**Hand-over note: glass installation vacuum lifter**

I visited a specialist maker of glazing equipment that sells and hires through dealers. They want a battery-powered, walk-behind vacuum lifter, so that one fitter can carry a pane from rack to opening and set it. They expect to build 200 a year.

**The work**
- Panes up to 380 kg, carried close to the machine. 170 kg must still be placed with the glass 750 mm ahead of the front wheels.
- Smallest pane 0.9 × 0.9 m.
- The middle of an upright pane must reach 2.1 m above the floor.
- Panes lean in the rack, and may go in upright or lying on their long side. Some go into the wall beside the machine, where it can't turn.
- Final sideways adjustment of 40 mm each way without driving again.
- About 20 panes a day, each carried 30 m. Overnight charging from a blue 230 V 16 A site socket.

**Limits**
- Unladen, it must pass a doorway 850 mm wide and 2.0 m high.
- 650 kg at most, complete, for the dealers' tail lifts.
- 24 V, which the dealers already service.
- Finished indoor floors, with dust, grit and some rain between van and building.

**Safety**
- EN 13155 for vacuum lifting on building sites.
- It must not let a fitter tip it forwards by reaching too far.
- If power fails, the pane stays held and people nearby are warned.

**Money and making**
- Works cost about 9,000 euros. Dealers want repairs done with ordinary tools and stock parts.
- The maker has a general metalwork shop with cutting, forming, machining, welding and painting. Local suppliers offer castings, forgings, mouldings, extrusions, rubber, springs, gears, plating and electronics.

---

**Where the weight goes**

A 380 kg pane weighs 3.73 kN and hangs in front of the wheels. I could run support arms forward under it, but they would hit the foot of the wall before the glass arrived. So I balance it: two front wheels, one steered drive wheel 1,100 mm behind them, and ballast over the rear.

With the boom level and run in, the cups stand 535 mm ahead of the front axle; run out, 1,035 mm. I estimate 3.4 kN on the empty rear wheel, so it tips at 3.4 × 1.1 / (9.81 × 0.535), about 710 kg run in. Run out, the head and inner boom move forward too, and it tips at about 330 kg. Carrying 380 kg at full reach with a margin of 1.5 would take some 240 kg more ballast and break the 650 kg limit. I rate it 380 kg run in and 190 kg run out and level. With the boom at 50° or more, 380 kg may also run out 250 mm. It must run in again before the boom comes down, or the guard stops it.

The ballast is fourteen 25 mm slabs of S235, 15.7 kg each, on four pegs. A fitter can lift them off singly.

That rating needs a guard. A load cell at the boom would also need its angle and length. The rear wheel feels the tipping moment directly, so the steering shaft floats 5 mm in its bushes against a 0.96 kN spring. When about 1.2 kN is left on the wheel, the neck rises, a proximity switch loses the steering cap's rim, and the controller only lets the telescope run in. Level, that happens at about 470 kg run in and 205 kg run out.

**Getting a pane to 2.1 m through a 2 m door**

An upright mast would have to telescope for height and carry a second slide for reach. A pivoting boom needs one hinge and one slide. It pivots 1,045 mm up on a 150 × 80 × 6 tube and swings from 25° down to 55° up.

One lift actuator would sit on the centreline, where the telescope's actuator hangs. I use two of 12 kN, 184 mm apart. Level, their lever is 470 mm, so they give 11.3 kN m; even the full pane run right out would take 9.1. At 55° the lever is 289 mm: 6.9 kN m against 5.5.

The inner boom is 70 × 70 × 6 and slides 500 mm in a 90 × 90 × 5 tube, both S355. Its worst case is the full pane run out at about 36°, the lowest angle the guard allows. The pane then hangs 1.12 m beyond the mouth: 4.2 kN m, or 4.6 with the head, on 27 cm³ is 170 MPa, under half of yield. Acetal pads at the mouth and buttons at the tail carry it, with shims for tube tolerance and wear. Raised to 55°, pane, head and inner boom pull 3.7 kN down the slope, and I estimate 3 kN of pad friction. That is 6.7 of the actuator's 7 kN, too close for a guess: the friction has to be measured, and a stronger actuator chosen unless it proves lower.

For tilt, the pane's middle is 380 mm from the pin: 1.42 kN m, about 1.5 with the head. A 20 kN actuator above the boom works a rocker, link and crank, whose least lever is 88 mm, giving 1.76. Tilt covers 50° each way from the boom.

Slew and rotation could be powered too, but that means two more geared drives with brakes. The cost aim decides: both turn by hand and lock every 45° with spring plungers. A pane picked at its middle turns in balance. The 35 mm spindle of 42CrMo4 takes 3.73 kN × 205 mm on 4.2 cm³, 182 MPa, and about 190 with the yoke.

**Holding the glass**

Four 300 mm cups seal on about 284 mm. At 0.7 bar each pulls 4.4 kN. With friction of 0.5 they hold the upright pane 2.4 times over. Two circuits, each with its own pump, check valve and tank, feed diagonal pairs, so one failure leaves two opposite corners held, 1.2 times over. Gauge contacts on the cups' side sound the alarm, from a 9 V cell if the supply is dead. The stop button cuts drive and actuators, and the pumps run on.

The cups clamp along square tubes at drilled stations, and close up to 690 × 778 mm over their lips.

**A narrow machine that stays upright**

The tyres measure 620 mm over their outsides. That is narrow for a pane held at the side, so two 40 mm tube legs fold out to about 1.3 m. Their rollers hang 22 mm off the floor: they pass small humps and catch the machine after about 3° of heel.

For side adjustment, a slide at the head would add weight where it tips most. Instead the chassis slides 50 mm each way on the 40 mm front axle, in bronze bushes. The rear wheel stays where it is, so the machine yaws by up to 2.6°. Bush friction is about 7.5 kN × 0.15 = 1.1 kN, and the actuator gives 3 kN.

The bought 24 V wheel drive gives 65 N m, or 565 N at the tyre. Rolling on a hard floor takes about 180 N. Steering is by tiller.

**Two hundred a year**

That volume doesn't repay casting patterns or press tools. Chassis, cheeks, rocker and fork are laser-cut S355 plate, welded in jigs. Booms, mast and yoke are sawn tube. Deck, covers and boxes are folded sheet. Pivot holes are reamed after welding, because welding moves them. Pins and axle are turned 42CrMo4; the axle and the main, tilt and slew pins are hard chromed against grit. Pads, shims and mats are cut from sheet, so they need no mould. Actuators, wheels, cups, valves, pumps and tiller head are bought, and most pivots run in stock composite bushes.

The power loom and tank hoses run under the deck into the mast. Hand holes under a screwed belly cover, and a hatch in the mast, reach the joints. The tilt cable follows the boom in conduit, and spiral hoses follow the telescope.

Assembly starts with the coated chassis and its bushes, then axle, rear drive, tiller and legs. Tanks and equipment shelf follow, then the boom as a unit, lift actuators, ballast, head and yoke. The battery box goes on over the looms and hoses, and the covers close it.

**Against the brief**

- 380 kg close in: missed on sites with the four cups drawn, which may hold 190 kg there; it needs the eight cups below. The machine itself tips only at about 710 kg; proof load to be tested.
- 170 kg at 750 mm: met with four cups, as even at 865 mm the guard trips at about 205 kg. For 190 kg there, the estimated rear wheel load must first be confirmed on a scale.
- 0.9 m pane: met with four cups, 690 × 778 mm.
- Pane middle at 2.1 m: met by calculation. Up to 190 kg, it reaches 2.43 m with the boom at 50° and run out. Run in, a 380 kg pane would stop at 2.05 m, 50 mm short, so the rating allows it 250 mm of telescope there: the middle then reaches 2.05 + 0.25 × sin 50° = 2.24 m, and the glass stands 190 mm ahead of the axle, past the tyres at 170 but well inside the 535 of the level boom. Above 50° of boom the pane can't stand quite upright.
- Leaning racks and both pane directions: met, as the cups tilt 50° each way from a level boom and the yoke turns right round. The cups can't face straight down, so panes lying flat are out.
- Wall beside the machine: missed. With the side shift run over, the glass stands 335 mm from the middle of the track, just past the tyre at 310. But a pane at the side needs the legs out, and the leg there then reaches about 705 mm and meets the wall first. That side needs a short screw-down castor that stays behind the glass and lets the side shift push the pane home; what load it steadies has to be worked out. Panes can be carried alongside; sideways stability is to be tested.
- 40 mm sideways: missed. The pane's middle moves far enough, 74 mm with the boom level and run in. But the yaw turns the pane 1.4° for a 40 mm shift, and the fitter must take that out by hand at the slew, with its plunger drawn. That leaves the pane free to swing, so the slew needs a friction brake; the torque that a leaning pane puts on it has to be worked out.
- Doorway: met with the cups on their inner holes, 728 mm over the cross arms plus a soft hose loop, and 1.74 m high with the boom level and legs folded. With eight cups the outer ones stand 575 mm from the yoke's middle, which makes it 1.85 m.
- 650 kg: met at an estimated 550 kg, or 568 with eight cups; to be weighed.
- 24 V and site socket: met. The charger has the blue plug, and its 8 A return 48 Ah in 6 hours plus the slow finish.
- 20 panes a day: driving 9 Ah, lifting 11 and pumps 14 make 34 of 50 Ah; to be tested with eight cups, which may double the pumps' share and take 48. An AGM battery gives its full 50 only over 20 hours, so larger batteries or shorter pump runs have to be worked out.
- EN 13155 on sites: missed at 380 kg. Each circuit alone should hold twice the load down to 0.6 bar, where the alarm sounds. A cup then pulls 3.8 kN, which limits site use to 190 kg. Above that the yoke needs eight such cups, four to a circuit: 7.6 kN against 7.5, and only if friction reaches 0.5. Four must come off, with their hoses shut, for the 0.9 m pane, and also for 190 kg run right out: with two more cross arms they weigh some 18 kg, and the guard would trip at about 188. Friction on wet glass has to be measured first, and the trip loads and telescope force worked out again with their weight. Nothing may be released until the cups, slew brake, hood limit and wall castor are in the model, which has none of these changes yet.
- Forward tipping: met by calculation; trip point to be tested.
- Power failure: the alarm is met; holding time is to be tested.
- Finished floors, grit and rain: not shown. Covers, gasket and glands are drawn, but need a spray test, and the black tyres must change to a non-marking compound.
- Ordinary tools and stock parts: partly met. The bought units unbolt with spanners, keys and pliers, but the actuators' leads run unbroken to crimped contacts in the control box. They need in-line plugs, so that a swap takes no contact extractor. The control board, pins and pads are special, so the maker must stock them.
- 9,000 euros: not costed; bought units have to be quoted and shop hours added. Hand-turned axes, stock tube and parts without tooling serve it.

One hazard remains: with the yoke upright and the telescope in, the boom must not be lowered onto the hood. That can trap someone, so the controller must keep the boom off it, which takes position sensors on the telescope and the tilt. Nothing senses the yoke's rotation or the pane's size, so the limit must assume an upright yoke with eight cups, and the fitter must still watch the pane's lower edge.

design.py (build123d, millimetres) builds the pieces and their assembly, and ends with product, the parts list, where each made piece names the folder of its shop programs. Its other words: bodies: what moves as one, the first standing still; joins: how the copies of a body hold; joints: a tree, each at 0 in the pose drawn; stops: copies that meet at the end of a range; loops: pins that close a linkage; rolls: how it runs on the floor; springs: their two ends; cables: drawn only; order: each copy with the way it comes from, and how far; show: about six seconds of the product at work; along: threaded on before the wire is fixed; carries: the load of its use; yearly: how many are made in a year; spec: the ratings, loads, sizes and flows of such a product; drives: what moves each axis; tools: tool points with their payload; harnesses: wires and cables with their ends, holds and runs, cut to length. Part 1 of 5:

FILE: design.py
"""Walk-behind glazing robot: a counterweighted vacuum lifter for 380 kg of glass."""
from math import acos, atan2, cos, degrees, dist, pi, radians, sin, sqrt, tan

from build123d import *


# The origin is on the floor under the front axle. The cups point to -x; the machine's left is -y.
# An outline is a list of corners, (x, y) or (x, y, radius). A turned profile is a list of (diameter, z).
SIDES = (-1, 1)
LEAD_IN = 0.5
PLAY = 0.05  # comes off every pin that turns or slides
PRESS = 0.04
FLOAT = 0.8  # end play of a pin or lid on a weldment
CLEAR = {4: 4.5, 5: 5.5, 6: 6.6, 8: 9, 10: 11, 12: 13.5}  # ISO 273 clearance holes
SHEET, SHEET_R = 2, 2  # covers and their bend radius
LUG_T, CHEEK_T = 10, 8

# Pins and ISO 3547 bushes: bore, seat, length, flange diameter, flange thickness
# A wrapped bush comes oversize and is drawn as it sits in its H7 seat
PIN_D, LINK_PIN_D, PIN_RIM, PIN_HEAD_T, PIN_TAIL = 16, 20, 3, 3, 3
CLIP_GROOVE, CLIP_T = 12, 1.3  # DIN 6799
WASHER = (17, 30, 3)  # ISO 7089 M16
MAIN_PIN_D, HEAD_PIN_D, END_THREAD_L = 30, 25, 26
MAIN_BUSH = (MAIN_PIN_D, 34, 26, 42, 2)
HEAD_BUSH = (HEAD_PIN_D, 28, 21.5, 35, 1.5)
SPINDLE_BUSH, STEER_BUSH = (35, 39, 26, 47, 2), (40, 44, 40, 53, 2)
SMALL_BUSH, LINK_BUSH = (PIN_D, 18, 25), (LINK_PIN_D, 23, 25)
EYE_W, EYE_R, FORK_HALF = 25, 17, 13  # actuator eyes, and half the gap that takes one
PIVOT_SLEEVE_D, PIVOT_SLEEVE_L = 40, 85
HINGE_SLEEVE_D, HINGE_SLEEVE_L = 30, 69
SPACER_D, TILT_SPACER_D = 25, 28
END_WASHER_D, END_WASHER_T = 44, 4
PLUNGER_THREAD, PLUNGER_PIN, PLUNGER_STROKE, INDEX_HOLE, INDEX_STEP = 20, 12, 12, 12.5, 45
SLEW_LOCK_THREAD, SLEW_LOCK_PIN, SLEW_INDEX_HOLE = 24, 16, 16.5
SHOULDER_L = 40  # ISO 7379 screws

# Front axle and side shift
TYRE_D, TYRE_W, RIM_D, TRACK_HALF = 340, 100, 220, 260
AXLE_Z = TYRE_D / 2
SHIFT = 50
AXLE_D, GUIDE_D, GUIDE_X, STUB_D = 40, 25, -70, 25
NOSE_Y, NOSE_T, NOSE_X = 120, 15, -115
SLIDE_WALL, SLIDE_FLANGE, SLIDE_CLOSE_IN = 4, 10, 0.1
CARRIER_Y = NOSE_Y + NOSE_T + SLIDE_FLANGE + SHIFT
WHEEL_SPACER_D, WHEEL_SPACER_L = 32, 30
WHEEL_BEARING = (STUB_D, 33.6, 52, 15)  # 6205: bore, inner ring, outside, width
BEARING_YS = [CARRIER_Y + LUG_T + WHEEL_SPACER_L + k * (WHEEL_SPACER_L + WHEEL_BEARING[3]) for k in (0, 1)]
AXLE_END = BEARING_YS[1] + WHEEL_BEARING[3]
WHEEL_HUB_D, HUB_CAP_LAP, HUB_CAP_H = 60, 10, 14
SHIFT_X, SHIFT_FOOT_Y, CARRIER_LUG_H = 75, -95, 25
SHIFT_LENGTH = CARRIER_Y - CARRIER_LUG_H - SHIFT_FOOT_Y
SHIFT_WINDOW = (62, 62, 8)

# Chassis
BELLY_Z, FLOOR_T = 83, 8
FLOOR_Z = BELLY_Z + FLOOR_T
DECK_Z, DECK_HALF, DECK_T, DECK_R = 185, 170, 5, 6
DECK_KNEE_X, DECK_TAPER, DECK_TAPER_L = 750, 35, 188
LIFT_FOOT_X, LIFT_Y, FOOT_LUG_H = 465, 92, 70
SHIFT_Z = FLOOR_Z + FOOT_LUG_H
FILLER_T = 6
LOOM_Z, DECK_PORT, PORT_D = 135, (735, 20), 32  # cable ways
BULKHEAD_WINDOW = (80, 50, 15)
RIB_WINDOW, RIB_WINDOW_X = (130, 36), 605
HAND_HOLES = [(418, -76, 76, 64), (418, 76, 76, 64), (625, 0, 250, 70), (845, 0, 110, 56)]  # in the floor: x, y, length, width
BELLY_OUTLINE = [(370, 130, 10), (460, 130, 10), (530, 70, 20), (860, 70, 10), (912, 36, 10)]
BELLY_SCREWS = [(x, s * y) for x, y in ((418, 120), (640, 60), (850, 60)) for s in SIDES]
LASHING_Y, LASHING_Z, LASHING_EYE = 110, 74, (48, 44, 12)

# Battery box and hood
BOX_X0, BOX_X1, BOX_HALF, BOX_Z0, BOX_Z1, BOX_T = 188, 380, 262, 228, 433, 3
BOX_X, BOX_L, BOX_H = (BOX_X0 + BOX_X1) / 2, BOX_X1 - BOX_X0, BOX_Z1 - BOX_Z0
BOX_SCREWS = [(x, s * (NOSE_Y + NOSE_T / 2)) for x in (-60, 60) for s in SIDES]
BOX_PORT_X = -45
LID_Z, LID_SKIRT, LID_SCREW_Z = BOX_Z1 + SHEET + SHEET_R, 19, 426
BATTERY, BATTERY_Y, MAT_T = (165, 197, 175), 144, 4
BATTERY_Z = BOX_Z0 + BOX_T + MAT_T
POST_X, POST_Y, POST_H = 50, 70, 4  # battery terminals
STRAP_W, STRAP_T, STRAP_Y = 20, 1.5, 185  # outside the leg plates, where a hand reaches under the tray
BREAKER_Z = 350
HOOD_HALF, HOOD_TOP, MUDGUARD_W = 155, 415, 120
HOOD_X = NOSE_X - LUG_T - SHEET
HOOD_LINE = [(BOX_X0 - 1, HOOD_TOP), (50, HOOD_TOP, 300), (HOOD_X, 370, 60), (HOOD_X, 97)]
MUDGUARD_LINE = [(-112, 348), (105, 383, 170), (183, 240)]
ARCH_LINE = [(HOOD_X + SHEET, 312), (-100, 338, 30), (98, 371, 160), (172, 234), (BOX_X0 - 1, 234)]
HOOD_KNOB_Y, HOOD_KNOB_Z = 108, 130
LEDGE = (16, 280)

# Under the hood
SHELF_X0, SHELF_X1, SHELF_T = -108, 118, 5
SHELF_Z = BOX_Z0 + SHELF_T
SHELF_SCREWS = [(x, s * (NOSE_Y + NOSE_T / 2)) for x in (-15, 100) for s in SIDES]
TANK_D, TANK_L, TANK_X, TANK_Y, TANK_FEET = 80, 240, 270, 76, (-70, 70)
TANK_AXIS, TANK_INLET_X = 44, -98
PUMP_X, PUMP_FEET = 50, [(x, y) for x in (-40, 4) for y in (-27, 27)]
CONTROLLER_AT, CONTROLLER_FEET = (-66, -55), [(0, -62), (0, 62)]
CONTACTOR_AT, CONTACTOR_FEET = (-66, 50), [(-30, 0), (30, 0)]
FUSE_AT, FUSE_FEET = (-66, 105), [(-32, 0), (32, 0)]
FOOT_T = 3  # mounting feet of the bought units

# Mast: x across it to the rear, z along it, from the boom pivot
PIVOT_X, PIVOT_Z, MAST_LEAN = 1085, 1045, 14
MAST_TUBE = (150, 80, 6, 12)  # EN 10219: width, height, wall, corner
MAST_FACE, MAST_SIDE, MAST_TOP = MAST_TUBE[0] / 2, MAST_TUBE[1] / 2, 45
MAST_FOOT = (FLOOR_Z - PIVOT_Z) / cos(radians(MAST_LEAN))
MAST_INLET_Z, MAST_INLET_D, CASE_PORT_Z, MAST_OUTLET_Z = -955, 44, -378, -305
TILLER_PORT, TILLER_PORT_D = (-16, -478), 20
MANIFOLD, MANIFOLD_Z, CIRCUIT_Y, MANIFOLD_SCREWS = (30, 70, 40), -205, 19, (-11, 11)
PORT_THREAD, PORT_BORE, PORT_DEPTH, FITTING_HOLE = 10, 9, 9, 16  # M10 x 1 vacuum ports
MAST_HATCH, MAST_HATCH_D = (28, -215), 60  # in the right wall, beside the manifold's hose joints
REMOTE_AT, REMOTE, MAGNET, MAGNET_ZS = (-36, -290), (56, 28, 160), (20, 5), (40, 120)

# Neck and ballast
STEER_X, STEER_ANGLE, STEER_RANGE = 1100, 8, 90
NECK_Z0, NECK_Z1, NECK_X1, NECK_T, NECK_LAP = 290, 530, 1225, 8, -55
PEG_D, PEG_XS, PEG_Z = 30, (949, 1077), 438
SLAB_T, SLABS = 25, 7
SLAB_Y = MAST_SIDE + LUG_T
BALLAST_Y = SLAB_Y + SLABS * SLAB_T
SLAB_OUTLINE = [(799, 205, 20), (955, 205, 25), (990, 347, 35), (NECK_X1, 347, 20), (NECK_X1, 520, 20), (878, 520, 25)]
HAND_SLOT, HAND_SLOT_Z = (160, 26), 485

# Steering and drive: x to the rear of the steering axis, z from the floor
DRIVE_D, DRIVE_W = 230, 70
DISC_D, DISC_Z, DISC_T = 250, 250, 12
DRIVE_BOLTS = [(x, y) for x in (-34, 34) for y in (-34, 34)]
STOP_R, STOP_D, STOP_PLAY = 78, 16, 1
HEAD_TUBE_D, HEAD_TUBE_BORE, HEAD_TUBE_Z0, HEAD_TUBE_Z1 = 60, 32, 280, 550
SHAFT_BORE, SHAFT_COLLAR, SHAFT_TOP_D, SHAFT_STEP_Z, SHAFT_Z1 = 18, 52, 28, 325, 616
KEY, KEY_DEPTH, KEY_Z = (32, 8, 5), 3.1, 596  # DIN 6885-3
KEY_X = SHAFT_TOP_D / 2 - KEY_DEPTH
KEYWAY_X = KEY_X + KEY[2] + 2 * PLAY

# Overload guard. The steering shaft floats in its bushes, and a spring of 0.96 kN pushes it down. When the load leaves only 1.2 kN on the rear wheel,
# the neck rises on the shaft, and the rim of the steering cap drops out of the switch's sight. This is the tipping moment itself, at any boom angle.
STEER_FLOAT, POCKET_D, SPRING_SEAT = 5, 43.5, (30.1, 42, 2.5)  # DIN 988 support washer
LOAD_SPRING_D, LOAD_SPRING_WIRE, LOAD_SPRING_L, LOAD_SPRING_FREE, LOAD_SPRING_COILS = 42, 5.5, 60, 90, 6
LOAD_SPRING_Z = SHAFT_STEP_Z + SPRING_SEAT[2]
STEER_CAP_D, STEER_CAP_T, STEER_CAP_SKIRT, STEER_CAP_RIM, SPANNER_HOLE, STEER_NUT_T = 70, 10, 12, (80, 4), 6, 7
STEER_CAP_Z = HEAD_TUBE_Z1 + MAIN_BUSH[4] + STEER_FLOAT
SENSE_GAP, SENSE_Z = 2, STEER_CAP_Z - STEER_CAP_SKIRT + STEER_CAP_RIM[1] / 2
OVERLOAD_FEET = [(18, -22), (18, 22)]

# Tiller and foot guard
HUB_D, HUB_Z0, HUB_Z1 = 50, STEER_CAP_Z + STEER_CAP_T + STEER_NUT_T, 652
HUB_SCREWS, SET_SCREW_L = [KEY_Z - HUB_Z0 + 8 * s for s in SIDES], 10
CABLE_BUSH = (17, SHAFT_TOP_D + 2 * PRESS, 32, 36, 2)
TILLER_T = 6
TILLER_OUTLINE = [(-8, 592), (200, 548, 105), (212, 815, 200), (300, 925, 200), (375, 958), (375, 1015), (280, 985, 200), (155, 840, 220), (140, 630, 55),
                  (-8, 648)]
RUNG_D, RUNGS = 12, [(165, 665), (190, 820), (285, 950)]
GRIP_AT, GRIP_SCREWS = (375, 985), [(-36, -6), (-14, 0)]
GUARD_X, GUARD_Y, GUARD_Z, GUARD_H, GUARD_T, GUARD_R = 132, 75, 22, 25, 6, 15
HANGER_W, HANGER_TAB, HANGER_SCREWS = 30, 42, [(101, -8), (101, 8)]

# Support legs: x along the leg, z along its leaning pivot
LEG_X, LEG_Y, LEG_Z, LEG_DROOP, LEG_FOLD = 240, 215, 158, 13, 90
ARM_TUBE = (40, 40, 3, 6)  # legs and cross arms
LEG_TAIL, LEG_L, LEG_END_T = 22, 380, 20
LEG_LUG_Z, QUADRANT_R, LUG_HALF, HORN_R = 35, 50, 30, 66
TAB_X, TAB_W, TAB_H = 52, 34, 37
ROLLER_D, ROLLER_W, ROLLER_EDGE = 80, 39.5, 8

# Boom: x along it to the rear, z square to it, from the pivot
LIFT_ANGLE, LIFT_RANGE, STROKE = 42, (-25, 55), 500
OUTER_TUBE, INNER_TUBE, BOOM_Z = (90, 90, 5, 10), (70, 70, 6, 12), 160
OUTER_HALF, INNER_HALF = OUTER_TUBE[0] / 2, INNER_TUBE[0] / 2
BOOM_TOP = BOOM_Z + OUTER_HALF
OUTER_X0, OUTER_X1, MOUTH_SLANT = -858, 95, 30
COLLAR_L, COLLAR_LAP = 68, 10
INNER_X0, INNER_X1, INNER_SLANT = -975, 78, 45
PAD, PAD_SCREWS, PAD_HOLE = (50, 46, 8), (-13, 13), 8.2
PAD_X = OUTER_X0 - (COLLAR_L - COLLAR_LAP) / 2
BUTTON_D, BUTTON_T, BUTTON_PEG, BUTTON_XS = 44, 3.3, 16, (8, 54)
PAD_SHIM, BUTTON_SHIM = 1.8, 1.5  # for tubes of nominal size; the fitter takes 0.2 to 3 to leave 0.2 a side
PIVOT_CHEEK_R = 80
PIVOT_CHEEK_CORNERS = [(-250, 143, 12), (70, 145, 10)]
LIFT_PIN, LIFT_BOSS_D = (-450, 155), 50
EAR_T, EAR_H, EAR_R, EAR_NOSE, EAR_FLAT, EAR_SLANT = 6, 60, 12, 22, 48, 50
HOIST_X, HOIST_Z, HOIST_R, HOIST_HOLE, HOIST_T, HOIST_LEG = -327, 282, 35, 40, 15, (10, 30)
REACH_FOOT, REACH_PIN = (-127, 52), (-877, 52)
STIRRUP_X, STIRRUP_BLOCK, STIRRUP_Z0, STIRRUP_SCREW_Z = -745, (35, 52, 40), 29, 85
PIPE_D, PIPE_WALL, PIPE_Y, PIPE_Z, PIPE_X0, PIPE_X1 = 10, 1, 35, 216, -745, 0
SADDLE_X, SADDLE, SADDLE_SCREWS = -610, (15, 88, 20), (-20, 20)
VALVE_X, VALVE_H, VALVE_SCREWS, VALVE_STROKE = 60, 36, (-22, 22), 12

# Tilt linkage, in the boom's frame; angles lean from its z to the rear
TILT_PIN, TILT_ANGLE, TILT_RANGE = (-1240, 80), -39, 50
NOSE_R = 55
CHEEK_OUTLINE = [(TILT_PIN[0], 25), (-850, 25, 20), (-850, 80, 20), (-958, 98, 6), (-880, 235, 25), (-432, 235, 15), (-432, 310, 15), (-885, 310, 200),
                 (TILT_PIN[0] - NOSE_R * sin(radians(25)), TILT_PIN[1] + NOSE_R * cos(radians(25)))]
TILT_FOOT, ROCKER_PIN = (-460, 282), (-1112, 115)
ROCKER_L, ROCKER_ANGLE, ROCKER_R = 210, -5, 26
ROCKER_LUG, ROCKER_LUG_ANGLE, ROCKER_HUB_D = 95, -10, 34
CRANK_L, CRANK_ANGLE, LINK_R, LINK_WAIST = 52, -25, 21, 18
KEEPER_L, KEEPER_T, KEEPER_R = 50, 4, 11

# Head and yoke: -x toward the glass, z along the yoke bar, from the tilt pin
TILT_HUB_D, TILT_HUB_L, CRANK_R = 40, 66, 32
SLEW_X, SLEW_RANGE, TURN_RANGE = -95, 90, 180
BLOCK_W, BLOCK_H = 50, 82
SECTOR_R, SECTOR_BACK, SLEW_INDEX_R = 61, 22, 48
FORK_Z, FORK_T, FORK_R = 43, 12, 30
FACE_X, FACE_T, FACE_D, TURN_INDEX_R = -160, 15, 150, 58
SPINDLE_D, SPINDLE_HEAD, SPINDLE_THREAD, SPINDLE_THREAD_L = SPINDLE_BUSH[0], (42, 5), 20, 30
SPINDLE_BOSS_D, SPINDLE_BOSS_L, SPINDLE_PRESS = 54, 20, 0.06
SPINDLE_WASHER = (22, 60, 4)  # DIN 9021 M20
YOKE_HUB_D, YOKE_HUB_X, CENTRE_SLEEVE_L = 45, FACE_X - FACE_T - SPINDLE_BUSH[4], 200
SPINDLE_L = FACE_T + PIVOT_SLEEVE_L + 2 * SPINDLE_BUSH[4] + FLOAT / 2
INDEX_DISC_X = YOKE_HUB_X - 2
BAR_TUBE, BAR_X, BAR_L = (50, 50, 4, 8), -222, 1220
SLEEVE_TUBE, SLEEVE_L, HOLDER_L, SLEEVE_PLAY = (60, 60, 4, 8), 90, 60, 1
ARM_STATIONS, CUP_STATIONS = [200 + 112 * k for k in range(4)], [195 + 60 * k for k in range(3)]
ARM_L, ARM_ZS, CUP_Y = 720, (-ARM_STATIONS[1], ARM_STATIONS[0]), CUP_STATIONS[0]
ARM_X = BAR_X + SLEEVE_PLAY - SLEEVE_TUBE[0] / 2 - ARM_TUBE[0] / 2
BOSS_D, BOSS_H, BOSS_SPIGOT, BOSS_SPIGOT_L, KNOB_SCREW_L = 20, 10, 14, 3, 80
STEM_GUIDE_D, STEM_GUIDE_L, STEM_GUIDE_X = 30, 65, -240
STEM_D, STEM_COLLAR, STEM_TAIL, STEM_THREAD, STEM_THREAD_L = 20, 24, 24, 16, 23
SPRING_D, SPRING_WIRE, SPRING_L, SPRING_FREE, SPRING_COILS, CUP_FLOAT = 30, 2.5, 35, 45, 4, 10
CUP_D, CUP_PLATE_D, CUP_H = 300, 180, 40
CUP_SEAT = STEM_GUIDE_L + SPRING_L

# Control box: x to the rear, y down the mast, z from its left wall to its lid
CASE, CASE_Y, CASE_Z = (160, 356, 120), -45, -513
RAIL, RAIL_SCREWS = (56, 416, 3), (-196, 196)
CASE_X = -MAST_FACE - RAIL[2] - CASE[0] / 2
CASE_SKIRT, CASE_SCREW_XS, PILOT = 22, (-55, 55), 3.3
GASKET_T, GASKET_SQUEEZED = 6, 4
CASE_LID_Z, CASE_SCREW_Z = CASE[2] + GASKET_SQUEEZED + SHEET, 111
ROOF_W, ROOF_LIP = 62, 22
CHARGER, CHARGER_Y, CHARGER_FEET = (105, 170, 55), -58, (-91, 91)
PLUG_X, PLUG_Y, PLUG_Z, PLUG_D, PLUG_SHELF = -12, 50, 33, 50, (80, 66, 20, 11)
BOARD, BOARD_Z = (140, 200, 1.6), 12
BOARD_SCREWS = [(x, y) for x in (-64, 0, 64) for y in (-94, 0, 94)]
SUPPLY_AT, CELL_AT = (-2, 33), (30, -29)
SUPPLY_PEGS = [(SUPPLY_AT[0] + x, SUPPLY_AT[1] - 6) for x in (-5.2, 16.6)]  # Mega-Fit header
CELL_PEGS = [(CELL_AT[0] + x, CELL_AT[1] + y) for x, y in ((-38.9, 17.45), (-24.15, -4.75), (-10.9, 17.45))]  # PP3 holder
STANDOFF_D, PANEL_HOLE, GLAND_THREAD, LOOM_THREAD = 4.2, 22, 16, 25
STOP_BUTTON_AT, STOP_STROKE, ALARM_AT, LAMP_AT = (15, 62), 5, (-150, 60), (-48, 60)
TOP_GLANDS = [(60, 22), (60, 68)]
BOTTOM_GLANDS = [(-55, 45), (-55, 82), (-18, 45)]
LOOM_GLAND = (35, 70)
REAR_GLANDS = [(-100, 101), (-60, 101)]

# Screwed cable tie mounts
FLOOR_TIES = [(200, 16), (350, 16), (200, -16), (350, -16)]
SHELF_TIES = [(85, 16), (85, -16)]
BOOM_TIES = [(-670, 130), (-835, 130)]
BELLY_TIES = [(-480, -24), (-275, -24), (-275, 24)]
TILLER_TIES = [(176, 705, -87), (195, 855, -62)]  # x, z, slope
MAST_TIES = [(-22, -255), (22, -255)]
CHEEK_TIES = [(-790, 274)]
TIE_H = 9

# Linear actuators: z from the rear eye toward the rod, x toward the motor
ACTUATOR_TUBE, ROD_D, CAP_L, BAND_Z = (40, 50, 12), 28, 10, 215
TILT_ROD_D, TILT_EYE_R = 32, 21
GEAR_Z0, GEAR_Z1, MOTOR_Z1, MOTOR_X, MOTOR_SECTION = 24, 95, 235, 64, (80, 68, 28)
LIFT_CASE_L, REACH_CASE_L, TILT_CASE_L, SHIFT_CASE_L = 724, 715, 445, 185


def lean(origin, length, angle):
    """The point that lies a length from the origin, leaning to the rear from upright."""
    return origin[0] + length * sin(radians(angle)), origin[1] + length * cos(radians(angle))


def polar(r, angle):
    return r * cos(radians(angle)), r * sin(radians(angle))


def mast_x(across, z):
    """Where a line along the mast passes the height z."""
    return PIVOT_X + (z - PIVOT_Z) * tan(radians(MAST_LEAN)) + across / cos(radians(MAST_LEAN))


def corner_reach(section):
    """From the middle of a square tube to the crest of its corner."""
    return section[0] / sqrt(2) - section[3] * (sqrt(2) - 1)


def at(frame, x=0, y=0, z=0):
    return list((frame * Pos(x, y, z)).position)


def way(frame, x=0, y=0, z=0):
    return list((frame * Pos(x, y, z)).position - frame.position)


def aimed(a, b, y=0):
    """A frame at the side-view point a whose z points to b."""
    return Pos(a[0], y, a[1]) * Rot(0, degrees(atan2(b[0] - a[0], b[1] - a[1])), 0)


def outward(side, y, point=(0, 0)):
    """A frame at a side-view point, y out from the middle, whose z points out to that side."""
    return Pos(point[0], side * y, point[1]) * Rot(-90 * side, 0, 0)


def upright(side, y, thickness):
    """Stands a plate that is drawn in side view with its inner face y out from the middle."""
    return Pos(0, side * y + thickness * (side > 0), 0) * Rot(90, 0, 0)


def across(x):
    """Stands a plate that is drawn in front view with its front face at x."""
    return Location(Plane.YZ.offset(x))


def pin_tails(beyond, *pins_and_grips):
    return [pin * Pos(0, 0, -grip / 2 - beyond) for pins, grip in pins_and_grips for pin in pins]


MAST = Pos(PIVOT_X, 0, PIVOT_Z) * Rot(0, MAST_LEAN, 0)
BOOM = Pos(PIVOT_X, 0, PIVOT_Z) * Rot(0, LIFT_ANGLE, 0)
HEAD = BOOM * Pos(TILT_PIN[0], 0, TILT_PIN[1]) * Rot(0, TILT_ANGLE, 0)
ROCKER = BOOM * Pos(ROCKER_PIN[0], 0, ROCKER_PIN[1]) * Rot(0, ROCKER_ANGLE, 0)
STEER = Pos(STEER_X, 0, 0) * Rot(0, 0, STEER_ANGLE)
GRIP = STEER * Pos(GRIP_AT[0], 0, GRIP_AT[1])
CONTROL = MAST * Pos(CASE_X, CASE_Y, CASE_Z) * Rot(-90, 0, 0)
VALVE = BOOM * Pos(VALVE_X, 0, BOOM_TOP)
LEGS = [Pos(LEG_X, s * LEG_Y, LEG_Z) * Rot(0, 0, 90 * s) * Rot(0, LEG_DROOP, 0) for s in SIDES]
FORWARD, BACKWARD, FLIP = Rot(0, -90, 0), Rot(0, 90, 0), Rot(180, 0, 0)

LIFT_FOOT, LIFT_TOP = (LIFT_FOOT_X, DECK_Z + FOOT_LUG_H), at(BOOM, LIFT_PIN[0], 0, LIFT_PIN[1])[::2]
ROCKER_TIP = lean(ROCKER_PIN, ROCKER_L, ROCKER_ANGLE)
LINK_REAR = lean(ROCKER_PIN, ROCKER_LUG, ROCKER_ANGLE + ROCKER_LUG_ANGLE)
LINK_FRONT = lean(TILT_PIN, CRANK_L, TILT_ANGLE + CRANK_ANGLE)
LINK_L = dist(LINK_REAR, LINK_FRONT)
LIFTS = [aimed(LIFT_FOOT, LIFT_TOP, s * LIFT_Y) for s in SIDES]
REACH = BOOM * aimed(REACH_FOOT, REACH_PIN) * Rot(0, 0, 180)
TILTER = BOOM * aimed(TILT_FOOT, ROCKER_TIP)
SHIFTER = Pos(SHIFT_X, SHIFT_FOOT_Y, SHIFT_Z) * Rot(-90, 0, 0) * Rot(0, 0, 90)
BOOM_FACES = [BOOM * Pos(0, 0, BOOM_Z) * Rot(a, 0, 0) for a in (0, 90, 180, 270)]
# Top, left, bottom and right of the slanted mouth, each at the middle of its pad
MOUTH_FACES = [face * Pos(PAD_X + rise * OUTER_HALF * tan(radians(MOUTH_SLANT)), 0, OUTER_HALF) for face, rise in zip(BOOM_FACES, (1, 0, -1, 0))]
BUTTONS = [face * Pos(x, 0, INNER_HALF) for face in BOOM_FACES for x in BUTTON_XS]
SLEEVES = [HEAD * Pos(BAR_X + SLEEVE_PLAY, 0, z) for z in ARM_ZS]
HOLDERS = [HEAD * Pos(ARM_X, s * CUP_Y, z) * Rot(0 if z > 0 else 180, 0, 0) * Pos(SLEEVE_PLAY, 0, -SLEEVE_PLAY) for z in ARM_ZS for s in SIDES]
STEMS = [h * Pos(STEM_GUIDE_X - ARM_X - SLEEVE_PLAY, 0, (BAR_TUBE[0] + STEM_GUIDE_D) / 2) * FORWARD for h in HOLDERS]
CLAMPS = [s * BACKWARD for s in SLEEVES] + [h * Rot(0, 135, 0) for h in HOLDERS]
CLAMP_SEATS = 2 * [SLEEVE_TUBE[0] / 2] + 4 * [corner_reach(BAR_TUBE)]
CLAMP_TIPS = 2 * [BAR_TUBE[2] - BAR_TUBE[0] / 2 - SLEEVE_PLAY] + 4 * [10 / 2 - (ARM_TUBE[0] / 2 - ARM_TUBE[2] + SLEEVE_PLAY) * sqrt(2)]
PLUNGERS = [*(leg * Pos(TAB_X + LUG_T, 0, LEG_LUG_Z + CHEEK_T / 2) * BACKWARD for leg in LEGS),
            HEAD * Pos(INDEX_DISC_X - LUG_T, -TURN_INDEX_R, 0) * FORWARD]
SLEW_LOCK = HEAD * Pos(SLEW_X - SLEW_INDEX_R, 0, FORK_Z + FORK_T)
SHORT_GRIP, LONG_GRIP, BOOM_GRIP = 2 * (FORK_HALF + LUG_T), 2 * (INNER_HALF + CHEEK_T), 2 * (OUTER_HALF + LUG_T)
SHORT_PINS = [*(Pos(SHIFT_X, y, SHIFT_Z) * BACKWARD for y in (SHIFT_FOOT_Y, SHIFT_FOOT_Y + SHIFT_LENGTH)), *(outward(s, LIFT_Y, LIFT_FOOT) for s in SIDES)]
LONG_PINS, ANCHOR_PIN = [*LEGS, BOOM * outward(-1, 0, REACH_PIN)], BOOM * outward(-1, 0, REACH_FOOT)
LINK_PINS = [BOOM * outward(-1, 0, p) for p in (LINK_FRONT, LINK_REAR, ROCKER_TIP)]
CHEEK_PINS = [BOOM * outward(-1, 0, p) for p in (ROCKER_PIN, TILT_FOOT)]
PIN_WASHERS = pin_tails(WASHER[2], (LINK_PINS, SHORT_GRIP), (CHEEK_PINS, LONG_GRIP))
CLIPS = pin_tails(FLOAT + CLIP_T, (SHORT_PINS, SHORT_GRIP), (LONG_PINS, LONG_GRIP), ([ANCHOR_PIN], BOOM_GRIP), (PIN_WASHERS, 0))
END_SEATS = [*(outward(s, BALLAST_Y, (x, PEG_Z)) for s in SIDES for x in PEG_XS), *(BOOM * outward(s, BOOM_GRIP / 2) for s in SIDES),
             *(HEAD * Pos(SLEW_X, 0, 0) * turn * Pos(0, 0, FORK_Z + FORK_T) for turn in (FLIP, Rot()))]
AXLE_SEATS = [outward(s, y, (x, AXLE_Z)) for x, y in ((GUIDE_X, CARRIER_Y + LUG_T), (0, AXLE_END)) for s in SIDES]
PIVOT_SLEEVES = [MAST * outward(1, 0), HEAD * Pos(YOKE_HUB_X - PIVOT_SLEEVE_L / 2, 0, 0) * FORWARD]
ROCKER_HUB = ROCKER * outward(1, 0)
GLANDS = [*(CONTROL * outward(-1, CASE[1] / 2, p) for p in TOP_GLANDS), *(CONTROL * outward(1, CASE[1] / 2, p) for p in BOTTOM_GLANDS),
          *(CONTROL * Pos(CASE[0] / 2, y, z) * BACKWARD for y, z in REAR_GLANDS)]
LOOM_EXIT = CONTROL * outward(1, CASE[1] / 2, LOOM_GLAND)
STOP_BUTTON = CONTROL * outward(-1, CASE[1] / 2, STOP_BUTTON_AT)
ALARM, LAMP = (CONTROL * Pos(-CASE[0] / 2, *p) * FORWARD for p in (ALARM_AT, LAMP_AT))
OVERLOAD = Pos(STEER_X + STEER_CAP_RIM[0] / 2 + SENSE_GAP, 0, NECK_Z1)
BLOCK = MAST * Pos(MAST_FACE + MANIFOLD[0] / 2, 0, MANIFOLD_Z)
PUMPS = [Pos(PUMP_X, s * TANK_Y, SHELF_Z) for s in SIDES]
TANKS = [Pos(TANK_X, s * TANK_Y, FLOOR_Z) for s in SIDES]
BATTERIES = [Pos(BOX_X, s * BATTERY_Y, BATTERY_Z) * Rot(0, 0, 90 + 90 * s) for s in SIDES]
CONTROLLER, CONTACTOR, FUSE = (Pos(*p, SHELF_Z) for p in (CONTROLLER_AT, CONTACTOR_AT, FUSE_AT))
BREAKER = Pos(BOX_X1, 0, BREAKER_Z) * BACKWARD
SHELF_TAPS = [tuple(at(unit, *foot)[:2]) for unit,
              feet in (*((p, PUMP_FEET) for p in PUMPS), (CONTROLLER, CONTROLLER_FEET), (CONTACTOR, CONTACTOR_FEET), (FUSE, FUSE_FEET)) for foot in feet]


# Sketches and features that many pieces share

def outline(corners):
    """A polygon with its corners rounded."""
    with BuildSketch() as sketch:
        Polygon(*[c[:2] for c in corners], align=None)
        for x, y, *radius in corners:
            if radius:
                fillet(sketch.vertices().sort_by_distance((x, y, 0))[0], radius[0])
    return sketch.sketch


def belt(*circles):
    """The outline that a belt takes round circles (x, y, radius), given anticlockwise."""
    points = []
    for (x0, y0, r0), (x1, y1, r1) in zip(circles, circles[1:] + circles[:1]):
        normal = atan2(y1 - y0, x1 - x0) - acos((r0 - r1) / dist((x0, y0), (x1, y1)))
        points.append([Vector(x + r * cos(normal), y + r * sin(normal)) for x, y, r in ((x0, y0, r0), (x1, y1, r1))])
    with BuildSketch() as sketch:
        with BuildLine():
            for (a, b), (c, _) in zip(points, points[1:] + points[:1]):
                Line(a, b)
                TangentArc(b, c, tangent=b - a)
        make_face()
    return sketch.sketch


def beside(line, gap):
    """The line of corners that runs a gap to the left of this one."""
    ways = [(Vector(b[:2]) - Vector(a[:2])).normalized() for a, b in zip(line, line[1:])]
    corners = []
    for (x, y, *radius), a, b in zip(line, ways[:1] + ways, ways + ways[-1:]):
        shift = Vector(-a.Y - b.Y, a.X + b.X) * gap / (1 + a.dot(b))
        corners.append((x + shift.X, y + shift.Y, *[r - gap if a.cross(b).Z > 0 else r + gap for r in radius]))
    return corners


def strip(line, thickness):
    """The edge of a bent sheet that lies to the left of a line of corners."""
    return outline(line + beside(line, thickness)[::-1])


def tube(section):
    width, height, wall, corner = section
    with BuildSketch() as sketch:
        RectangleRounded(width, height, corner)
        RectangleRounded(width - 2 * wall, height - 2 * wall, corner - wall, mode=Mode.SUBTRACT)
    return sketch.sketch


def half_section(profile):
    """Half the section of a turned piece, to revolve about z."""
    return Plane.XZ * outline([(d / 2, *rest) for d, *rest in profile])


def ring_profile(bore, d, z0, z1, edge=LEAD_IN):
    """A sleeve, or a pin if it has no bore, with a lead-in at each edge."""
    outside = [(d - 2 * edge, z0), (d, z0 + edge), (d, z1 - edge), (d - 2 * edge, z1)]
    return outside + ([(bore + 2 * edge, z1), (bore, z1 - edge), (bore, z0 + edge), (bore + 2 * edge, z0)] if bore else [(0, z1), (0, z0)])


def holes(d, *places):
    """Round holes in the sketch that is being drawn."""
    with Locations(*places):
        Circle(d / 2, mode=Mode.SUBTRACT)


def rod(d, a, b, mode=Mode.ADD):
    """A cylinder from a to b on the part that is being built."""
    run = Vector(b) - Vector(a)
    add(Solid.make_cylinder(d / 2, run.length, Plane(a, z_dir=run)), mode=mode)


def bore(d, a, b):
    rod(d, a, b, Mode.SUBTRACT)


PITCH = {3: 0.5, 4: 0.7, 5: 0.8, 6: 1, 8: 1.25, 10: 1.5, 12: 1.75, 16: 2, 20: 2.5}  # ISO 261 coarse
TAP_DRILL = {4: 3.3, 5: 4.2, 6: 5, 8: 6.8, 10: 8.5, 12: 10.2}
TAP_RUN_OUT = 3  # pitches of drilled hole under a thread


def blind_thread(size, mouth, direction, depth):
    mouth, direction = Vector(mouth), Vector(direction)
    bore(size, mouth, mouth + direction * depth)
    bore(TAP_DRILL[size], mouth, mouth + direction * (depth + TAP_RUN_OUT * PITCH[size]))


def block(x, y, z, edge=0, mode=Mode.ADD):
    """A box over three spans, with its edges rounded, on the part that is being built."""
    box = Solid.make_box(x[1] - x[0], y[1] - y[0], z[1] - z[0], Plane((x[0], y[0], z[0])))
    add(box.fillet(edge, box.edges()) if edge else box, mode=mode)


def span(size):
    return -size / 2, size / 2


def hexagon(flats, z0, z1, mode=Mode.ADD):
    with BuildSketch(Plane.XY.offset(z0)) as sketch:
        RegularPolygon(flats / 2, 6, major_radius=False)
    extrude(sketch.sketch, z1 - z0, mode=mode)


def flange(a, b, height, thickness, radius, lip=0):
    """Folds a flange up from the edge a-b of a sheet on z = 0, which lies to the edge's left. A lip at each end closes the corners."""
    a, b = Vector(a), Vector(b)
    along = (a - b).normalized()
    plane = Plane(b, x_dir=Vector(0, 0, 1).cross(along), z_dir=along)
    outer = radius + thickness
    extrude(plane * strip([(-1, 0), (outer, 0, outer), (outer, height)], thickness), (a - b).length)
    if lip:
        extrude(plane.offset(-lip) * outline([(radius, outer + 1), (outer, outer + 1), (outer, height), (radius, height)]), (a - b).length + 2 * lip)


def pan(length, width, height, thickness, edges=(0, 1, 2, 3), lip=0):
    """A sheet with flanges, by its outside sizes; edges 0 and 2 run along x. The bend radius is one thickness."""
    x, y = length / 2 - 2 * thickness * (1 in edges), width / 2 - 2 * thickness
    corners = [(-x, -y), (x, -y), (x, y), (-x, y)]
    extrude(outline(corners), thickness)
    for k in edges:
        flange(corners[k], corners[(k + 1) % 4], height, thickness, thickness, lip)


def mirrored(corners):
    """A whole outline from its half on +y."""
    return [(x, -y, *rest) for x, y, *rest in corners] + corners[::-1]


# Chassis

def make_floor_plate():
    tail = mast_x(MAST_FACE, FLOOR_Z) + 6
    tail_half = DECK_HALF - (tail - DECK_KNEE_X) * tan(radians(DECK_TAPER))
    with BuildPart() as plate:
        with BuildSketch():
            add(outline(mirrored([(NOSE_X, NOSE_Y + NOSE_T), (BOX_X0, NOSE_Y + NOSE_T), (BOX_X0, DECK_HALF), (DECK_KNEE_X, DECK_HALF), (tail, tail_half, 10)])))
            holes(CLEAR[6], *[(TANK_X + x, s * TANK_Y) for x in TANK_FEET for s in SIDES])
            for x, y, length, width in HAND_HOLES:
                with Locations((x, y)):
                    RectangleRounded(length, width, 20, mode=Mode.SUBTRACT)
            holes(6, *BELLY_SCREWS)
            holes(5, *FLOOR_TIES)
        extrude(amount=FLOOR_T)
    return plate.part


def make_belly_cover():
    """Shuts the hand holes under the tank outlets, the cable way and the mast."""
    with BuildPart() as cover:
        with BuildSketch():
            add(outline(mirrored(BELLY_OUTLINE)))
            holes(CLEAR[6], *BELLY_SCREWS)
            holes(10, HAND_HOLES[-1][:2])  # drains the mast
        extrude(amount=SHEET)
    return cover.part


def make_nose_plate():
    with BuildPart() as plate:
        with BuildSketch():
            add(outline([(NOSE_X, FLOOR_Z), (BOX_X1, FLOOR_Z), (BOX_X1, BOX_Z0), (NOSE_X, BOX_Z0)]))
            holes(AXLE_D + 2 * SLIDE_WALL, (0, AXLE_Z))
            holes(GUIDE_D + 2 * SLIDE_WALL, (GUIDE_X, AXLE_Z))
            with Locations((SHIFT_X, SHIFT_Z)):
                RectangleRounded(*SHIFT_WINDOW, mode=Mode.SUBTRACT)
        extrude(amount=NOSE_T)
        for x in sorted({x for x, _ in SHELF_SCREWS} | {BOX_X + x for x, _ in BOX_SCREWS}):
            blind_thread(6, (x, BOX_Z0, NOSE_T / 2), (0, -1, 0), 12)
    return plate.part


def make_front_plate():
    half = NOSE_Y + NOSE_T
    with BuildPart() as plate:
        with BuildSketch():
            add(outline([(-half, 96), (half, 96), (half, BOX_Z0), (-half, BOX_Z0)]))
            with Locations(*[(s * LASHING_Y, LASHING_Z + LASHING_EYE[2]) for s in SIDES]):
                RectangleRounded(LASHING_EYE[0], LASHING_EYE[1] + 2 * LASHING_EYE[2], LASHING_EYE[2])
            with Locations(*[(s * LASHING_Y, LASHING_Z - 2) for s in SIDES]):
                SlotOverall(28, 20, mode=Mode.SUBTRACT)
            holes(6, *[(s * HOOD_KNOB_Y, HOOD_KNOB_Z) for s in SIDES])
        extrude(amount=LUG_T)
    return plate.part


def make_plain_plate(length, width, thickness):
    with BuildPart() as plate:
        with BuildSketch():
            Rectangle(length, width, align=(Align.CENTER, Align.MIN))
        extrude(amount=thickness)
    return plate.part


def make_leg_plate():
    return make_plain_plate(BOX_L, BOX_Z0 - FLOOR_Z, LUG_T)


def make_filler():
    return make_plain_plate(DECK_HALF - LUG_T - NOSE_Y - NOSE_T, BOX_Z0 - FLOOR_Z, FILLER_T)


def make_riser():
    return make_plain_plate(2 * (NOSE_Y + NOSE_T), BOX_Z0 - DECK_Z, FILLER_T)


def make_bulkhead():
    half, top = DECK_HALF - DECK_T - 0.5, DECK_Z - DECK_T
    with BuildPart() as plate:
        with BuildSketch():
            add(outline([(-half, FLOOR_Z), (half, FLOOR_Z), (half, top, 2 * DECK_R), (-half, top, 2 * DECK_R)]))
            with Locations((0, LOOM_Z - 8)):
                RectangleRounded(*BULKHEAD_WINDOW, mode=Mode.SUBTRACT)
            holes(PORT_D, *[(s * TANK_Y, FLOOR_Z + TANK_AXIS) for s in SIDES])
        extrude(amount=LUG_T)
    return plate.part


def make_deck_rib():
    """Carries the mast's pull to the bulkhead under the lift actuators."""
    front, top = LIFT_FOOT_X + LUG_T / 2, DECK_Z - DECK_T
    with BuildPart() as rib:
        with BuildSketch():
            add(outline([(front, FLOOR_Z), (mast_x(0, FLOOR_Z), FLOOR_Z), (mast_x(0, top), top), (front, top)]))
            with Locations((RIB_WINDOW_X, LOOM_Z)):
                SlotOverall(*RIB_WINDOW, mode=Mode.SUBTRACT)
        extrude(amount=FLOOR_T)
    return rib.part


def make_deck():
    """Drawn upside down, as it lies on the brake."""
    fold = DECK_R + DECK_T
    knee = (DECK_KNEE_X - fold * tan(radians(DECK_TAPER / 2)), DECK_HALF - fold)
    tail = lean(knee, DECK_TAPER_L, 90 + DECK_TAPER)
    corners = mirrored([(BOX_X1, knee[1]), knee, tail])
    with BuildPart() as deck:
        with BuildSketch():
            add(outline(corners))
            holes(PORT_D, (DECK_PORT[0], -DECK_PORT[1]))
        extrude(amount=DECK_T)
        for k in (0, 1, 3, 4):
            a, b = Vector(corners[k]), Vector(corners[k + 1])
            relief = (b - a).normalized() * DECK_T / 2
            flange(a + relief, b - relief, DECK_Z - FLOOR_Z, DECK_T, DECK_R, lip=DECK_T - 1)
        block((mast_x(-MAST_FACE, DECK_Z - DECK_T), NECK_X1), span(2 * MAST_SIDE + 0.6), (0, DECK_T), mode=Mode.SUBTRACT)
        split(bisect_by=Plane.YZ.offset(BOX_X1))
    return deck.part


def make_lug(height, half):
    with BuildPart() as lug:
        with BuildSketch():
            add(outline([(-half, -height), (half, -height), (half, half, half - 4), (-half, half, half - 4)]))
            holes(PIN_D, (0, 0))
        extrude(amount=LUG_T)
    return lug.part


def make_foot_lug():
    return make_lug(FOOT_LUG_H, 19)


def make_carrier_lug():
    return make_lug(CARRIER_LUG_H, 18)


def make_mast():
    with BuildPart() as mast:
        extrude(Plane.XY.offset(MAST_TOP) * tube(MAST_TUBE), MAST_FOOT - MAST_TOP - MAST_FACE)
        split(bisect_by=Plane((0, 0, MAST_FOOT), z_dir=(-sin(radians(MAST_LEAN)), 0, cos(radians(MAST_LEAN)))))
        bore(PIVOT_SLEEVE_D, (0, -MAST_SIDE, 0), (0, MAST_SIDE, 0))
        for d, z in [(MAST_INLET_D, MAST_INLET_Z), (PORT_D, CASE_PORT_Z), *[(6, CASE_Z + z) for z in RAIL_SCREWS]]:
            bore(d, (-MAST_FACE, 0, z), (0, 0, z))
        for d, y, z in [(PORT_D, 0, MAST_OUTLET_Z), (TILLER_PORT_D, *TILLER_PORT), *[(FITTING_HOLE, s * CIRCUIT_Y, MANIFOLD_Z) for s in SIDES],
                        *[(6, 0, MANIFOLD_Z + z) for z in MANIFOLD_SCREWS]]:
            bore(d, (MAST_FACE, y, z), (0, y, z))
        for y, z in MAST_TIES:
            bore(5, (-MAST_FACE, y, z), (0, y, z))
        bore(MAST_HATCH_D, (MAST_HATCH[0], MAST_SIDE, MAST_HATCH[1]), (MAST_HATCH[0], 0, MAST_HATCH[1]))
    return mast.part


def make_mast_cap():
    with BuildPart() as cap:
        with BuildSketch():
            RectangleRounded(MAST_TUBE[0] - MAST_TUBE[2], MAST_TUBE[1] - MAST_TUBE[2], MAST_TUBE[3] - MAST_TUBE[2] / 2)
        extrude(amount=BOX_T)
    return cap.part


def make_sleeve(bore_d, d, length):
    with BuildPart() as sleeve:
        revolve(half_section(ring_profile(bore_d, d, *span(length))))
    return sleeve.part


def make_pivot_sleeve():
    return make_sleeve(MAIN_BUSH[1], PIVOT_SLEEVE_D, PIVOT_SLEEVE_L)


def make_hinge_sleeve():
    return make_sleeve(SMALL_BUSH[1], HINGE_SLEEVE_D, HINGE_SLEEVE_L)


def make_neck_side():
    with BuildPart() as plate:
        with BuildSketch():
            add(outline([(mast_x(NECK_LAP, NECK_Z0), NECK_Z0, 10), (NECK_X1, NECK_Z0), (NECK_X1, NECK_Z1), (mast_x(NECK_LAP, NECK_Z1), NECK_Z1, 10)]))
            holes(PEG_D + 0.2, *[(x, PEG_Z) for x in PEG_XS])
        extrude(amount=LUG_T)
    return plate.part


def make_neck_web(top, stop):
    with BuildPart() as plate:
        with BuildSketch():
            add(outline(mirrored([(mast_x(MAST_FACE, top), MAST_SIDE), (NECK_X1 - NECK_T, MAST_SIDE)])))
            holes(HEAD_TUBE_D + 0.2, (STEER_X, 0))
            if stop:
                holes(STOP_D + 0.2, (STEER_X - STOP_R, 0))
            else:
                holes(5, *[tuple(at(OVERLOAD, *foot)[:2]) for foot in OVERLOAD_FEET])
        extrude(amount=NECK_T)
    return plate.part


def make_neck_top():
    return make_neck_web(NECK_Z1, False)


def make_neck_bottom():
    return make_neck_web(NECK_Z0 + NECK_T, True)


def make_neck_end():
    return make_plain_plate(2 * MAST_SIDE, NECK_Z1 - NECK_Z0, NECK_T)


def make_head_tube():
    """A bush seat at each end, and over the lower one the load spring's pocket, which is packed with grease."""
    length, pocket = HEAD_TUBE_Z1 - HEAD_TUBE_Z0, LOAD_SPRING_Z + LOAD_SPRING_L - HEAD_TUBE_Z0
    (low_d, low_l), (top_d, top_l) = STEER_BUSH[1:3], MAIN_BUSH[1:3]
    with BuildPart() as head_tube:
        revolve(half_section([(HEAD_TUBE_D, 0), (HEAD_TUBE_D, length), (top_d + 2 * LEAD_IN, length), (top_d, length - LEAD_IN), (top_d, length - top_l),
                              (HEAD_TUBE_BORE, length - top_l), (HEAD_TUBE_BORE, pocket), (POCKET_D, pocket), (POCKET_D, low_l), (low_d, low_l),
                              (low_d, LEAD_IN), (low_d + 2 * LEAD_IN, 0)]))
    return head_tube.part


def make_round_bar(d, length):
    with BuildPart() as bar:
        with BuildSketch():
            Circle(d / 2)
        extrude(amount=length)
    return bar.part


def make_stop_pin():
    return make_round_bar(STOP_D, NECK_Z0 + NECK_T - DISC_Z - STOP_PLAY)


def make_peg():
    """Ends under the face of the last slab, so that its bolt clamps even a thin pack."""
    length = BALLAST_Y - MAST_SIDE - 4
    with BuildPart() as peg:
        revolve(half_section(ring_profile(0, PEG_D, 0, length, 1)))
        blind_thread(12, (0, 0, length), (0, 0, -1), END_THREAD_L)
    return peg.part


def make_ballast_slab():
    with BuildPart() as slab:
        with BuildSketch():
            add(outline(SLAB_OUTLINE))
            holes(PEG_D + 1, *[(x, PEG_Z) for x in PEG_XS])
            with Locations((sum(PEG_XS) / 2, HAND_SLOT_Z)):
                SlotOverall(*HAND_SLOT, mode=Mode.SUBTRACT)
        extrude(amount=SLAB_T)
    return slab.part


# Support legs

def lug_root(z):
    """Where a leg lug's face at z meets the side of the chassis."""
    return (DECK_HALF - LEG_Y - z * sin(radians(LEG_DROOP))) / cos(radians(LEG_DROOP))


def make_leg_quadrant():
    """The upper lug: two notches lock the leg, two horns stop it."""
    root, horn = lug_root(LEG_LUG_Z), -TAB_W / 2
    with BuildPart() as quadrant:
        with BuildSketch():
            Circle(QUADRANT_R)
            with Locations((horn, horn)):
                Rectangle(2 * HORN_R, 2 * HORN_R, align=Align.MIN, mode=Mode.INTERSECT)
            add(outline([(root, -LUG_HALF), (HORN_R, -LUG_HALF, 5), (HORN_R, horn), (horn, horn), (horn, HORN_R), (root, HORN_R)]))
            with PolarLocations(QUADRANT_R, 2, 0, 2 * LEG_FOLD):
                Rectangle(2 * PLUNGER_STROKE, INDEX_HOLE + 0.5, mode=Mode.SUBTRACT)
            holes(PIN_D, (0, 0))
        extrude(amount=CHEEK_T)
    return quadrant.part


def make_leg_lug():
    root = lug_root(-LEG_LUG_Z - CHEEK_T)
    with BuildPart() as lug:
        with BuildSketch():
            add(outline(mirrored([(root, LUG_HALF + 12), (LUG_HALF, LUG_HALF - 4, 20)])))
            holes(PIN_D, (0, 0))
        extrude(amount=CHEEK_T)
    return lug.part


def make_leg():
    with BuildPart() as leg:
        extrude(Plane.YZ.offset(-LEG_TAIL) * tube(ARM_TUBE), LEG_TAIL + LEG_L)
        bore(HINGE_SLEEVE_D, (0, 0, -ARM_TUBE[1]), (0, 0, ARM_TUBE[1]))
    return leg.part

def make_leg_end():
    with BuildPart() as end:
        with BuildSketch():
            RectangleRounded(ARM_TUBE[0], ARM_TUBE[1], ARM_TUBE[3])
            holes(12, (0, 0))
        extrude(amount=LEG_END_T)
    return end.part


def make_latch_tab():
    with BuildPart() as tab:
        with BuildSketch():
            add(outline([(-TAB_W / 2, 0), (TAB_W / 2, 0), (TAB_W / 2, TAB_H, 8), (-TAB_W / 2, TAB_H, 8)]))
            holes(PLUNGER_THREAD, (0, LEG_LUG_Z + (CHEEK_T - ARM_TUBE[1]) / 2))
        extrude(amount=LUG_T)
    return tab.part


def make_roller():
    with BuildPart() as roller:
        revolve(half_section([(ROLLER_D, 0, ROLLER_EDGE), (ROLLER_D, ROLLER_W, ROLLER_EDGE), *ring_profile(PIN_D + 0.2, ROLLER_D, 0, ROLLER_W)[4:]]))
    return roller.part


# Front axle

def make_axle():
    end, d, seat = AXLE_END - 0.5, AXLE_D - PLAY, STUB_D + 0.01  # k6 seats for 6205 bearings
    half = [(d, CARRIER_Y - 1), (d - 2, CARRIER_Y), (seat, CARRIER_Y), (seat, end - 1), (seat - 2, end), (0, end)]
    with BuildPart() as axle:
        revolve(half_section(mirrored(half[::-1])))
        for s in SIDES:
            blind_thread(10, (0, 0, s * end), (0, 0, -s), END_THREAD_L)
    return axle.part


def make_tapped_pin(d, length, thread):
    with BuildPart() as pin:
        revolve(half_section(ring_profile(0, d - PLAY, *span(length), 1)))
        for s in SIDES:
            blind_thread(thread, (0, 0, s * length / 2), (0, 0, -s), END_THREAD_L)
    return pin.part


def make_guide_rod():
    return make_tapped_pin(GUIDE_D, 2 * CARRIER_Y, 10)


def make_slide_bush(d):
    """Its bore closes in as it is pressed home. The rods are greased where they stand out."""
    seat, rim = d + 2 * (SLIDE_WALL + PRESS), d + 4 * SLIDE_WALL
    with BuildPart() as bush:
        revolve(half_section([(seat - 2, -NOSE_T), (seat, 1 - NOSE_T), (seat, 0), (rim, 0), *ring_profile(d + SLIDE_CLOSE_IN, rim, -NOSE_T, SLIDE_FLANGE)[2:]]))
    return bush.part


def make_axle_bush():
    return make_slide_bush(AXLE_D)


def make_guide_bush():
    return make_slide_bush(GUIDE_D)


def make_carrier():
    with BuildPart() as plate:
        with BuildSketch():
            add(belt((GUIDE_X, AXLE_Z, 22), (SHIFT_X, SHIFT_Z, 38)))
            holes(STUB_D + 0.1, (0, AXLE_Z))
            holes(CLEAR[10], (GUIDE_X, AXLE_Z))
        extrude(amount=LUG_T)
    return plate.part


def make_wheel_spacer():
    return make_sleeve(STUB_D + 0.2, WHEEL_SPACER_D, WHEEL_SPACER_L)


# Battery box, hood and shelf

def make_battery_tray():
    with BuildPart() as tray:
        pan(BOX_L - 2 * BOX_T, 2 * BOX_HALF, BOX_H, BOX_T, edges=(0, 2))
        with BuildSketch():
            with Locations((BOX_PORT_X, 0)):
                Circle(PORT_D / 2)
            with GridLocations(BATTERY[0] + BOX_T, 2 * STRAP_Y, 2, 2):
                Rectangle(BOX_T, STRAP_W + 2)
            with Locations(*BOX_SCREWS):
                Circle(CLEAR[6] / 2)
        extrude(amount=BOX_T, mode=Mode.SUBTRACT)
    return tray.part


def make_box_wall(breaker):
    with BuildPart() as wall:
        with BuildSketch():
            add(outline([(-BOX_HALF, BOX_Z0, 2 * BOX_T), (BOX_HALF, BOX_Z0, 2 * BOX_T), (BOX_HALF, BOX_Z1), (-BOX_HALF, BOX_Z1)]))
            holes(CLEAR[6], (0, LID_SCREW_Z))
            if breaker:
                holes(PANEL_HOLE, (0, BREAKER_Z))
        extrude(amount=BOX_T)
    return wall.part


def make_box_front():
    return make_box_wall(False)


def make_box_rear():
    return make_box_wall(True)


def make_hood_ledge():
    return make_plain_plate(*LEDGE, BOX_T)


def make_battery_lid():
    """Drawn upside down."""
    with BuildPart() as lid:
        pan(BOX_L + 2 * SHEET + FLOAT, 2 * (BOX_HALF + SHEET) + FLOAT, LID_SKIRT, SHEET, lip=1.5)
        bore(CLEAR[6], (-BOX_L, 0, LID_Z - LID_SCREW_Z), (BOX_L, 0, LID_Z - LID_SCREW_Z))
    return lid.part


def make_battery_mat():
    with BuildPart() as mat:
        with BuildSketch():
            Rectangle(BATTERY[0], BATTERY[1] - 8)
            holes(14, *[(x, y - BATTERY_Y) for x, y in BOX_SCREWS if y > 0])
        extrude(amount=MAT_T)
    return mat.part


def make_hood():
    with BuildPart() as hood:
        extrude(strip(HOOD_LINE, SHEET), HOOD_HALF, both=True)
        for s in SIDES:
            bore(CLEAR[6], (HOOD_X, HOOD_KNOB_Z, s * HOOD_KNOB_Y), (NOSE_X, HOOD_KNOB_Z, s * HOOD_KNOB_Y))
    return hood.part


def make_hood_side():
    with BuildPart() as side:
        extrude(outline(beside(HOOD_LINE, SHEET)[:-1] + ARCH_LINE), SHEET)
    return side.part


def make_mudguard():
    with BuildPart() as guard:
        extrude(strip(MUDGUARD_LINE, SHEET), MUDGUARD_W)
    return guard.part


def make_shelf():
    with BuildPart() as shelf:
        with BuildSketch():
            add(outline(mirrored([(SHELF_X0, NOSE_Y + NOSE_T + 3, 5), (SHELF_X1, NOSE_Y + NOSE_T + 3, 5)])))
            holes(CLEAR[6], *SHELF_SCREWS)
            holes(5, *SHELF_TAPS, *SHELF_TIES)
        extrude(amount=SHELF_T)
    return shelf.part


# Steering

def make_steering_shaft():
    """The neck stands on its collar, and the load spring on its step."""
    spigot, low, top, seat = STEER_BUSH[0], STEER_BUSH[0] - PLAY, MAIN_BUSH[0] - PLAY, SHAFT_TOP_D - PLAY
    collar = HEAD_TUBE_Z0 - STEER_BUSH[4]
    with BuildPart() as shaft:
        revolve(half_section([(SHAFT_BORE, DISC_Z), (spigot - 2, DISC_Z), (spigot, DISC_Z + 1), (spigot, DISC_Z + DISC_T), (SHAFT_COLLAR, DISC_Z + DISC_T),
                              (SHAFT_COLLAR, collar), (low, collar), (low, SHAFT_STEP_Z - 1), (low - 2, SHAFT_STEP_Z), (top, SHAFT_STEP_Z),
                              (top, HUB_Z0 - 1.5), (seat, HUB_Z0 - LEAD_IN), (seat, SHAFT_Z1 - 1), (seat - 2, SHAFT_Z1), (SHAFT_BORE, SHAFT_Z1)]))
        with BuildSketch(Plane.YZ.offset(KEY_X)):
            with Locations((0, KEY_Z)):
                SlotOverall(*KEY[:2], rotation=90)
        extrude(amount=KEY[2], mode=Mode.SUBTRACT)
    return shaft.part


def make_load_spring():
    return make_ring(LOAD_SPRING_D - 2 * LOAD_SPRING_WIRE, LOAD_SPRING_D, LOAD_SPRING_L)


def make_steering_cap():
    """Ends the shaft's float, sheds rain over the head tube, and shows its rim to the overload switch. The steering nut jams it."""
    (rim_d, rim_t), skirt, inside = STEER_CAP_RIM, -STEER_CAP_SKIRT, HEAD_TUBE_D + 3
    with BuildPart() as cap:
        revolve(half_section([(MAIN_BUSH[0], LEAD_IN), (MAIN_BUSH[0] + 2 * LEAD_IN, 0), (inside, 0), (inside, skirt), (rim_d, skirt), (rim_d, skirt + rim_t),
                              (STEER_CAP_D, skirt + rim_t), (STEER_CAP_D, STEER_CAP_T - 1), (STEER_CAP_D - 2, STEER_CAP_T), (MAIN_BUSH[0], STEER_CAP_T)]))
        floor = (0, STEER_CAP_D / 2 - SPANNER_HOLE, STEER_CAP_T / 2)
        bore(SPANNER_HOLE, (0, STEER_CAP_D / 2, STEER_CAP_T / 2), floor)
        add(Solid.make_cone(SPANNER_HOLE / 2, 0, 0.3 * SPANNER_HOLE, Plane(floor, z_dir=(0, -1, 0))), mode=Mode.SUBTRACT)
    return cap.part
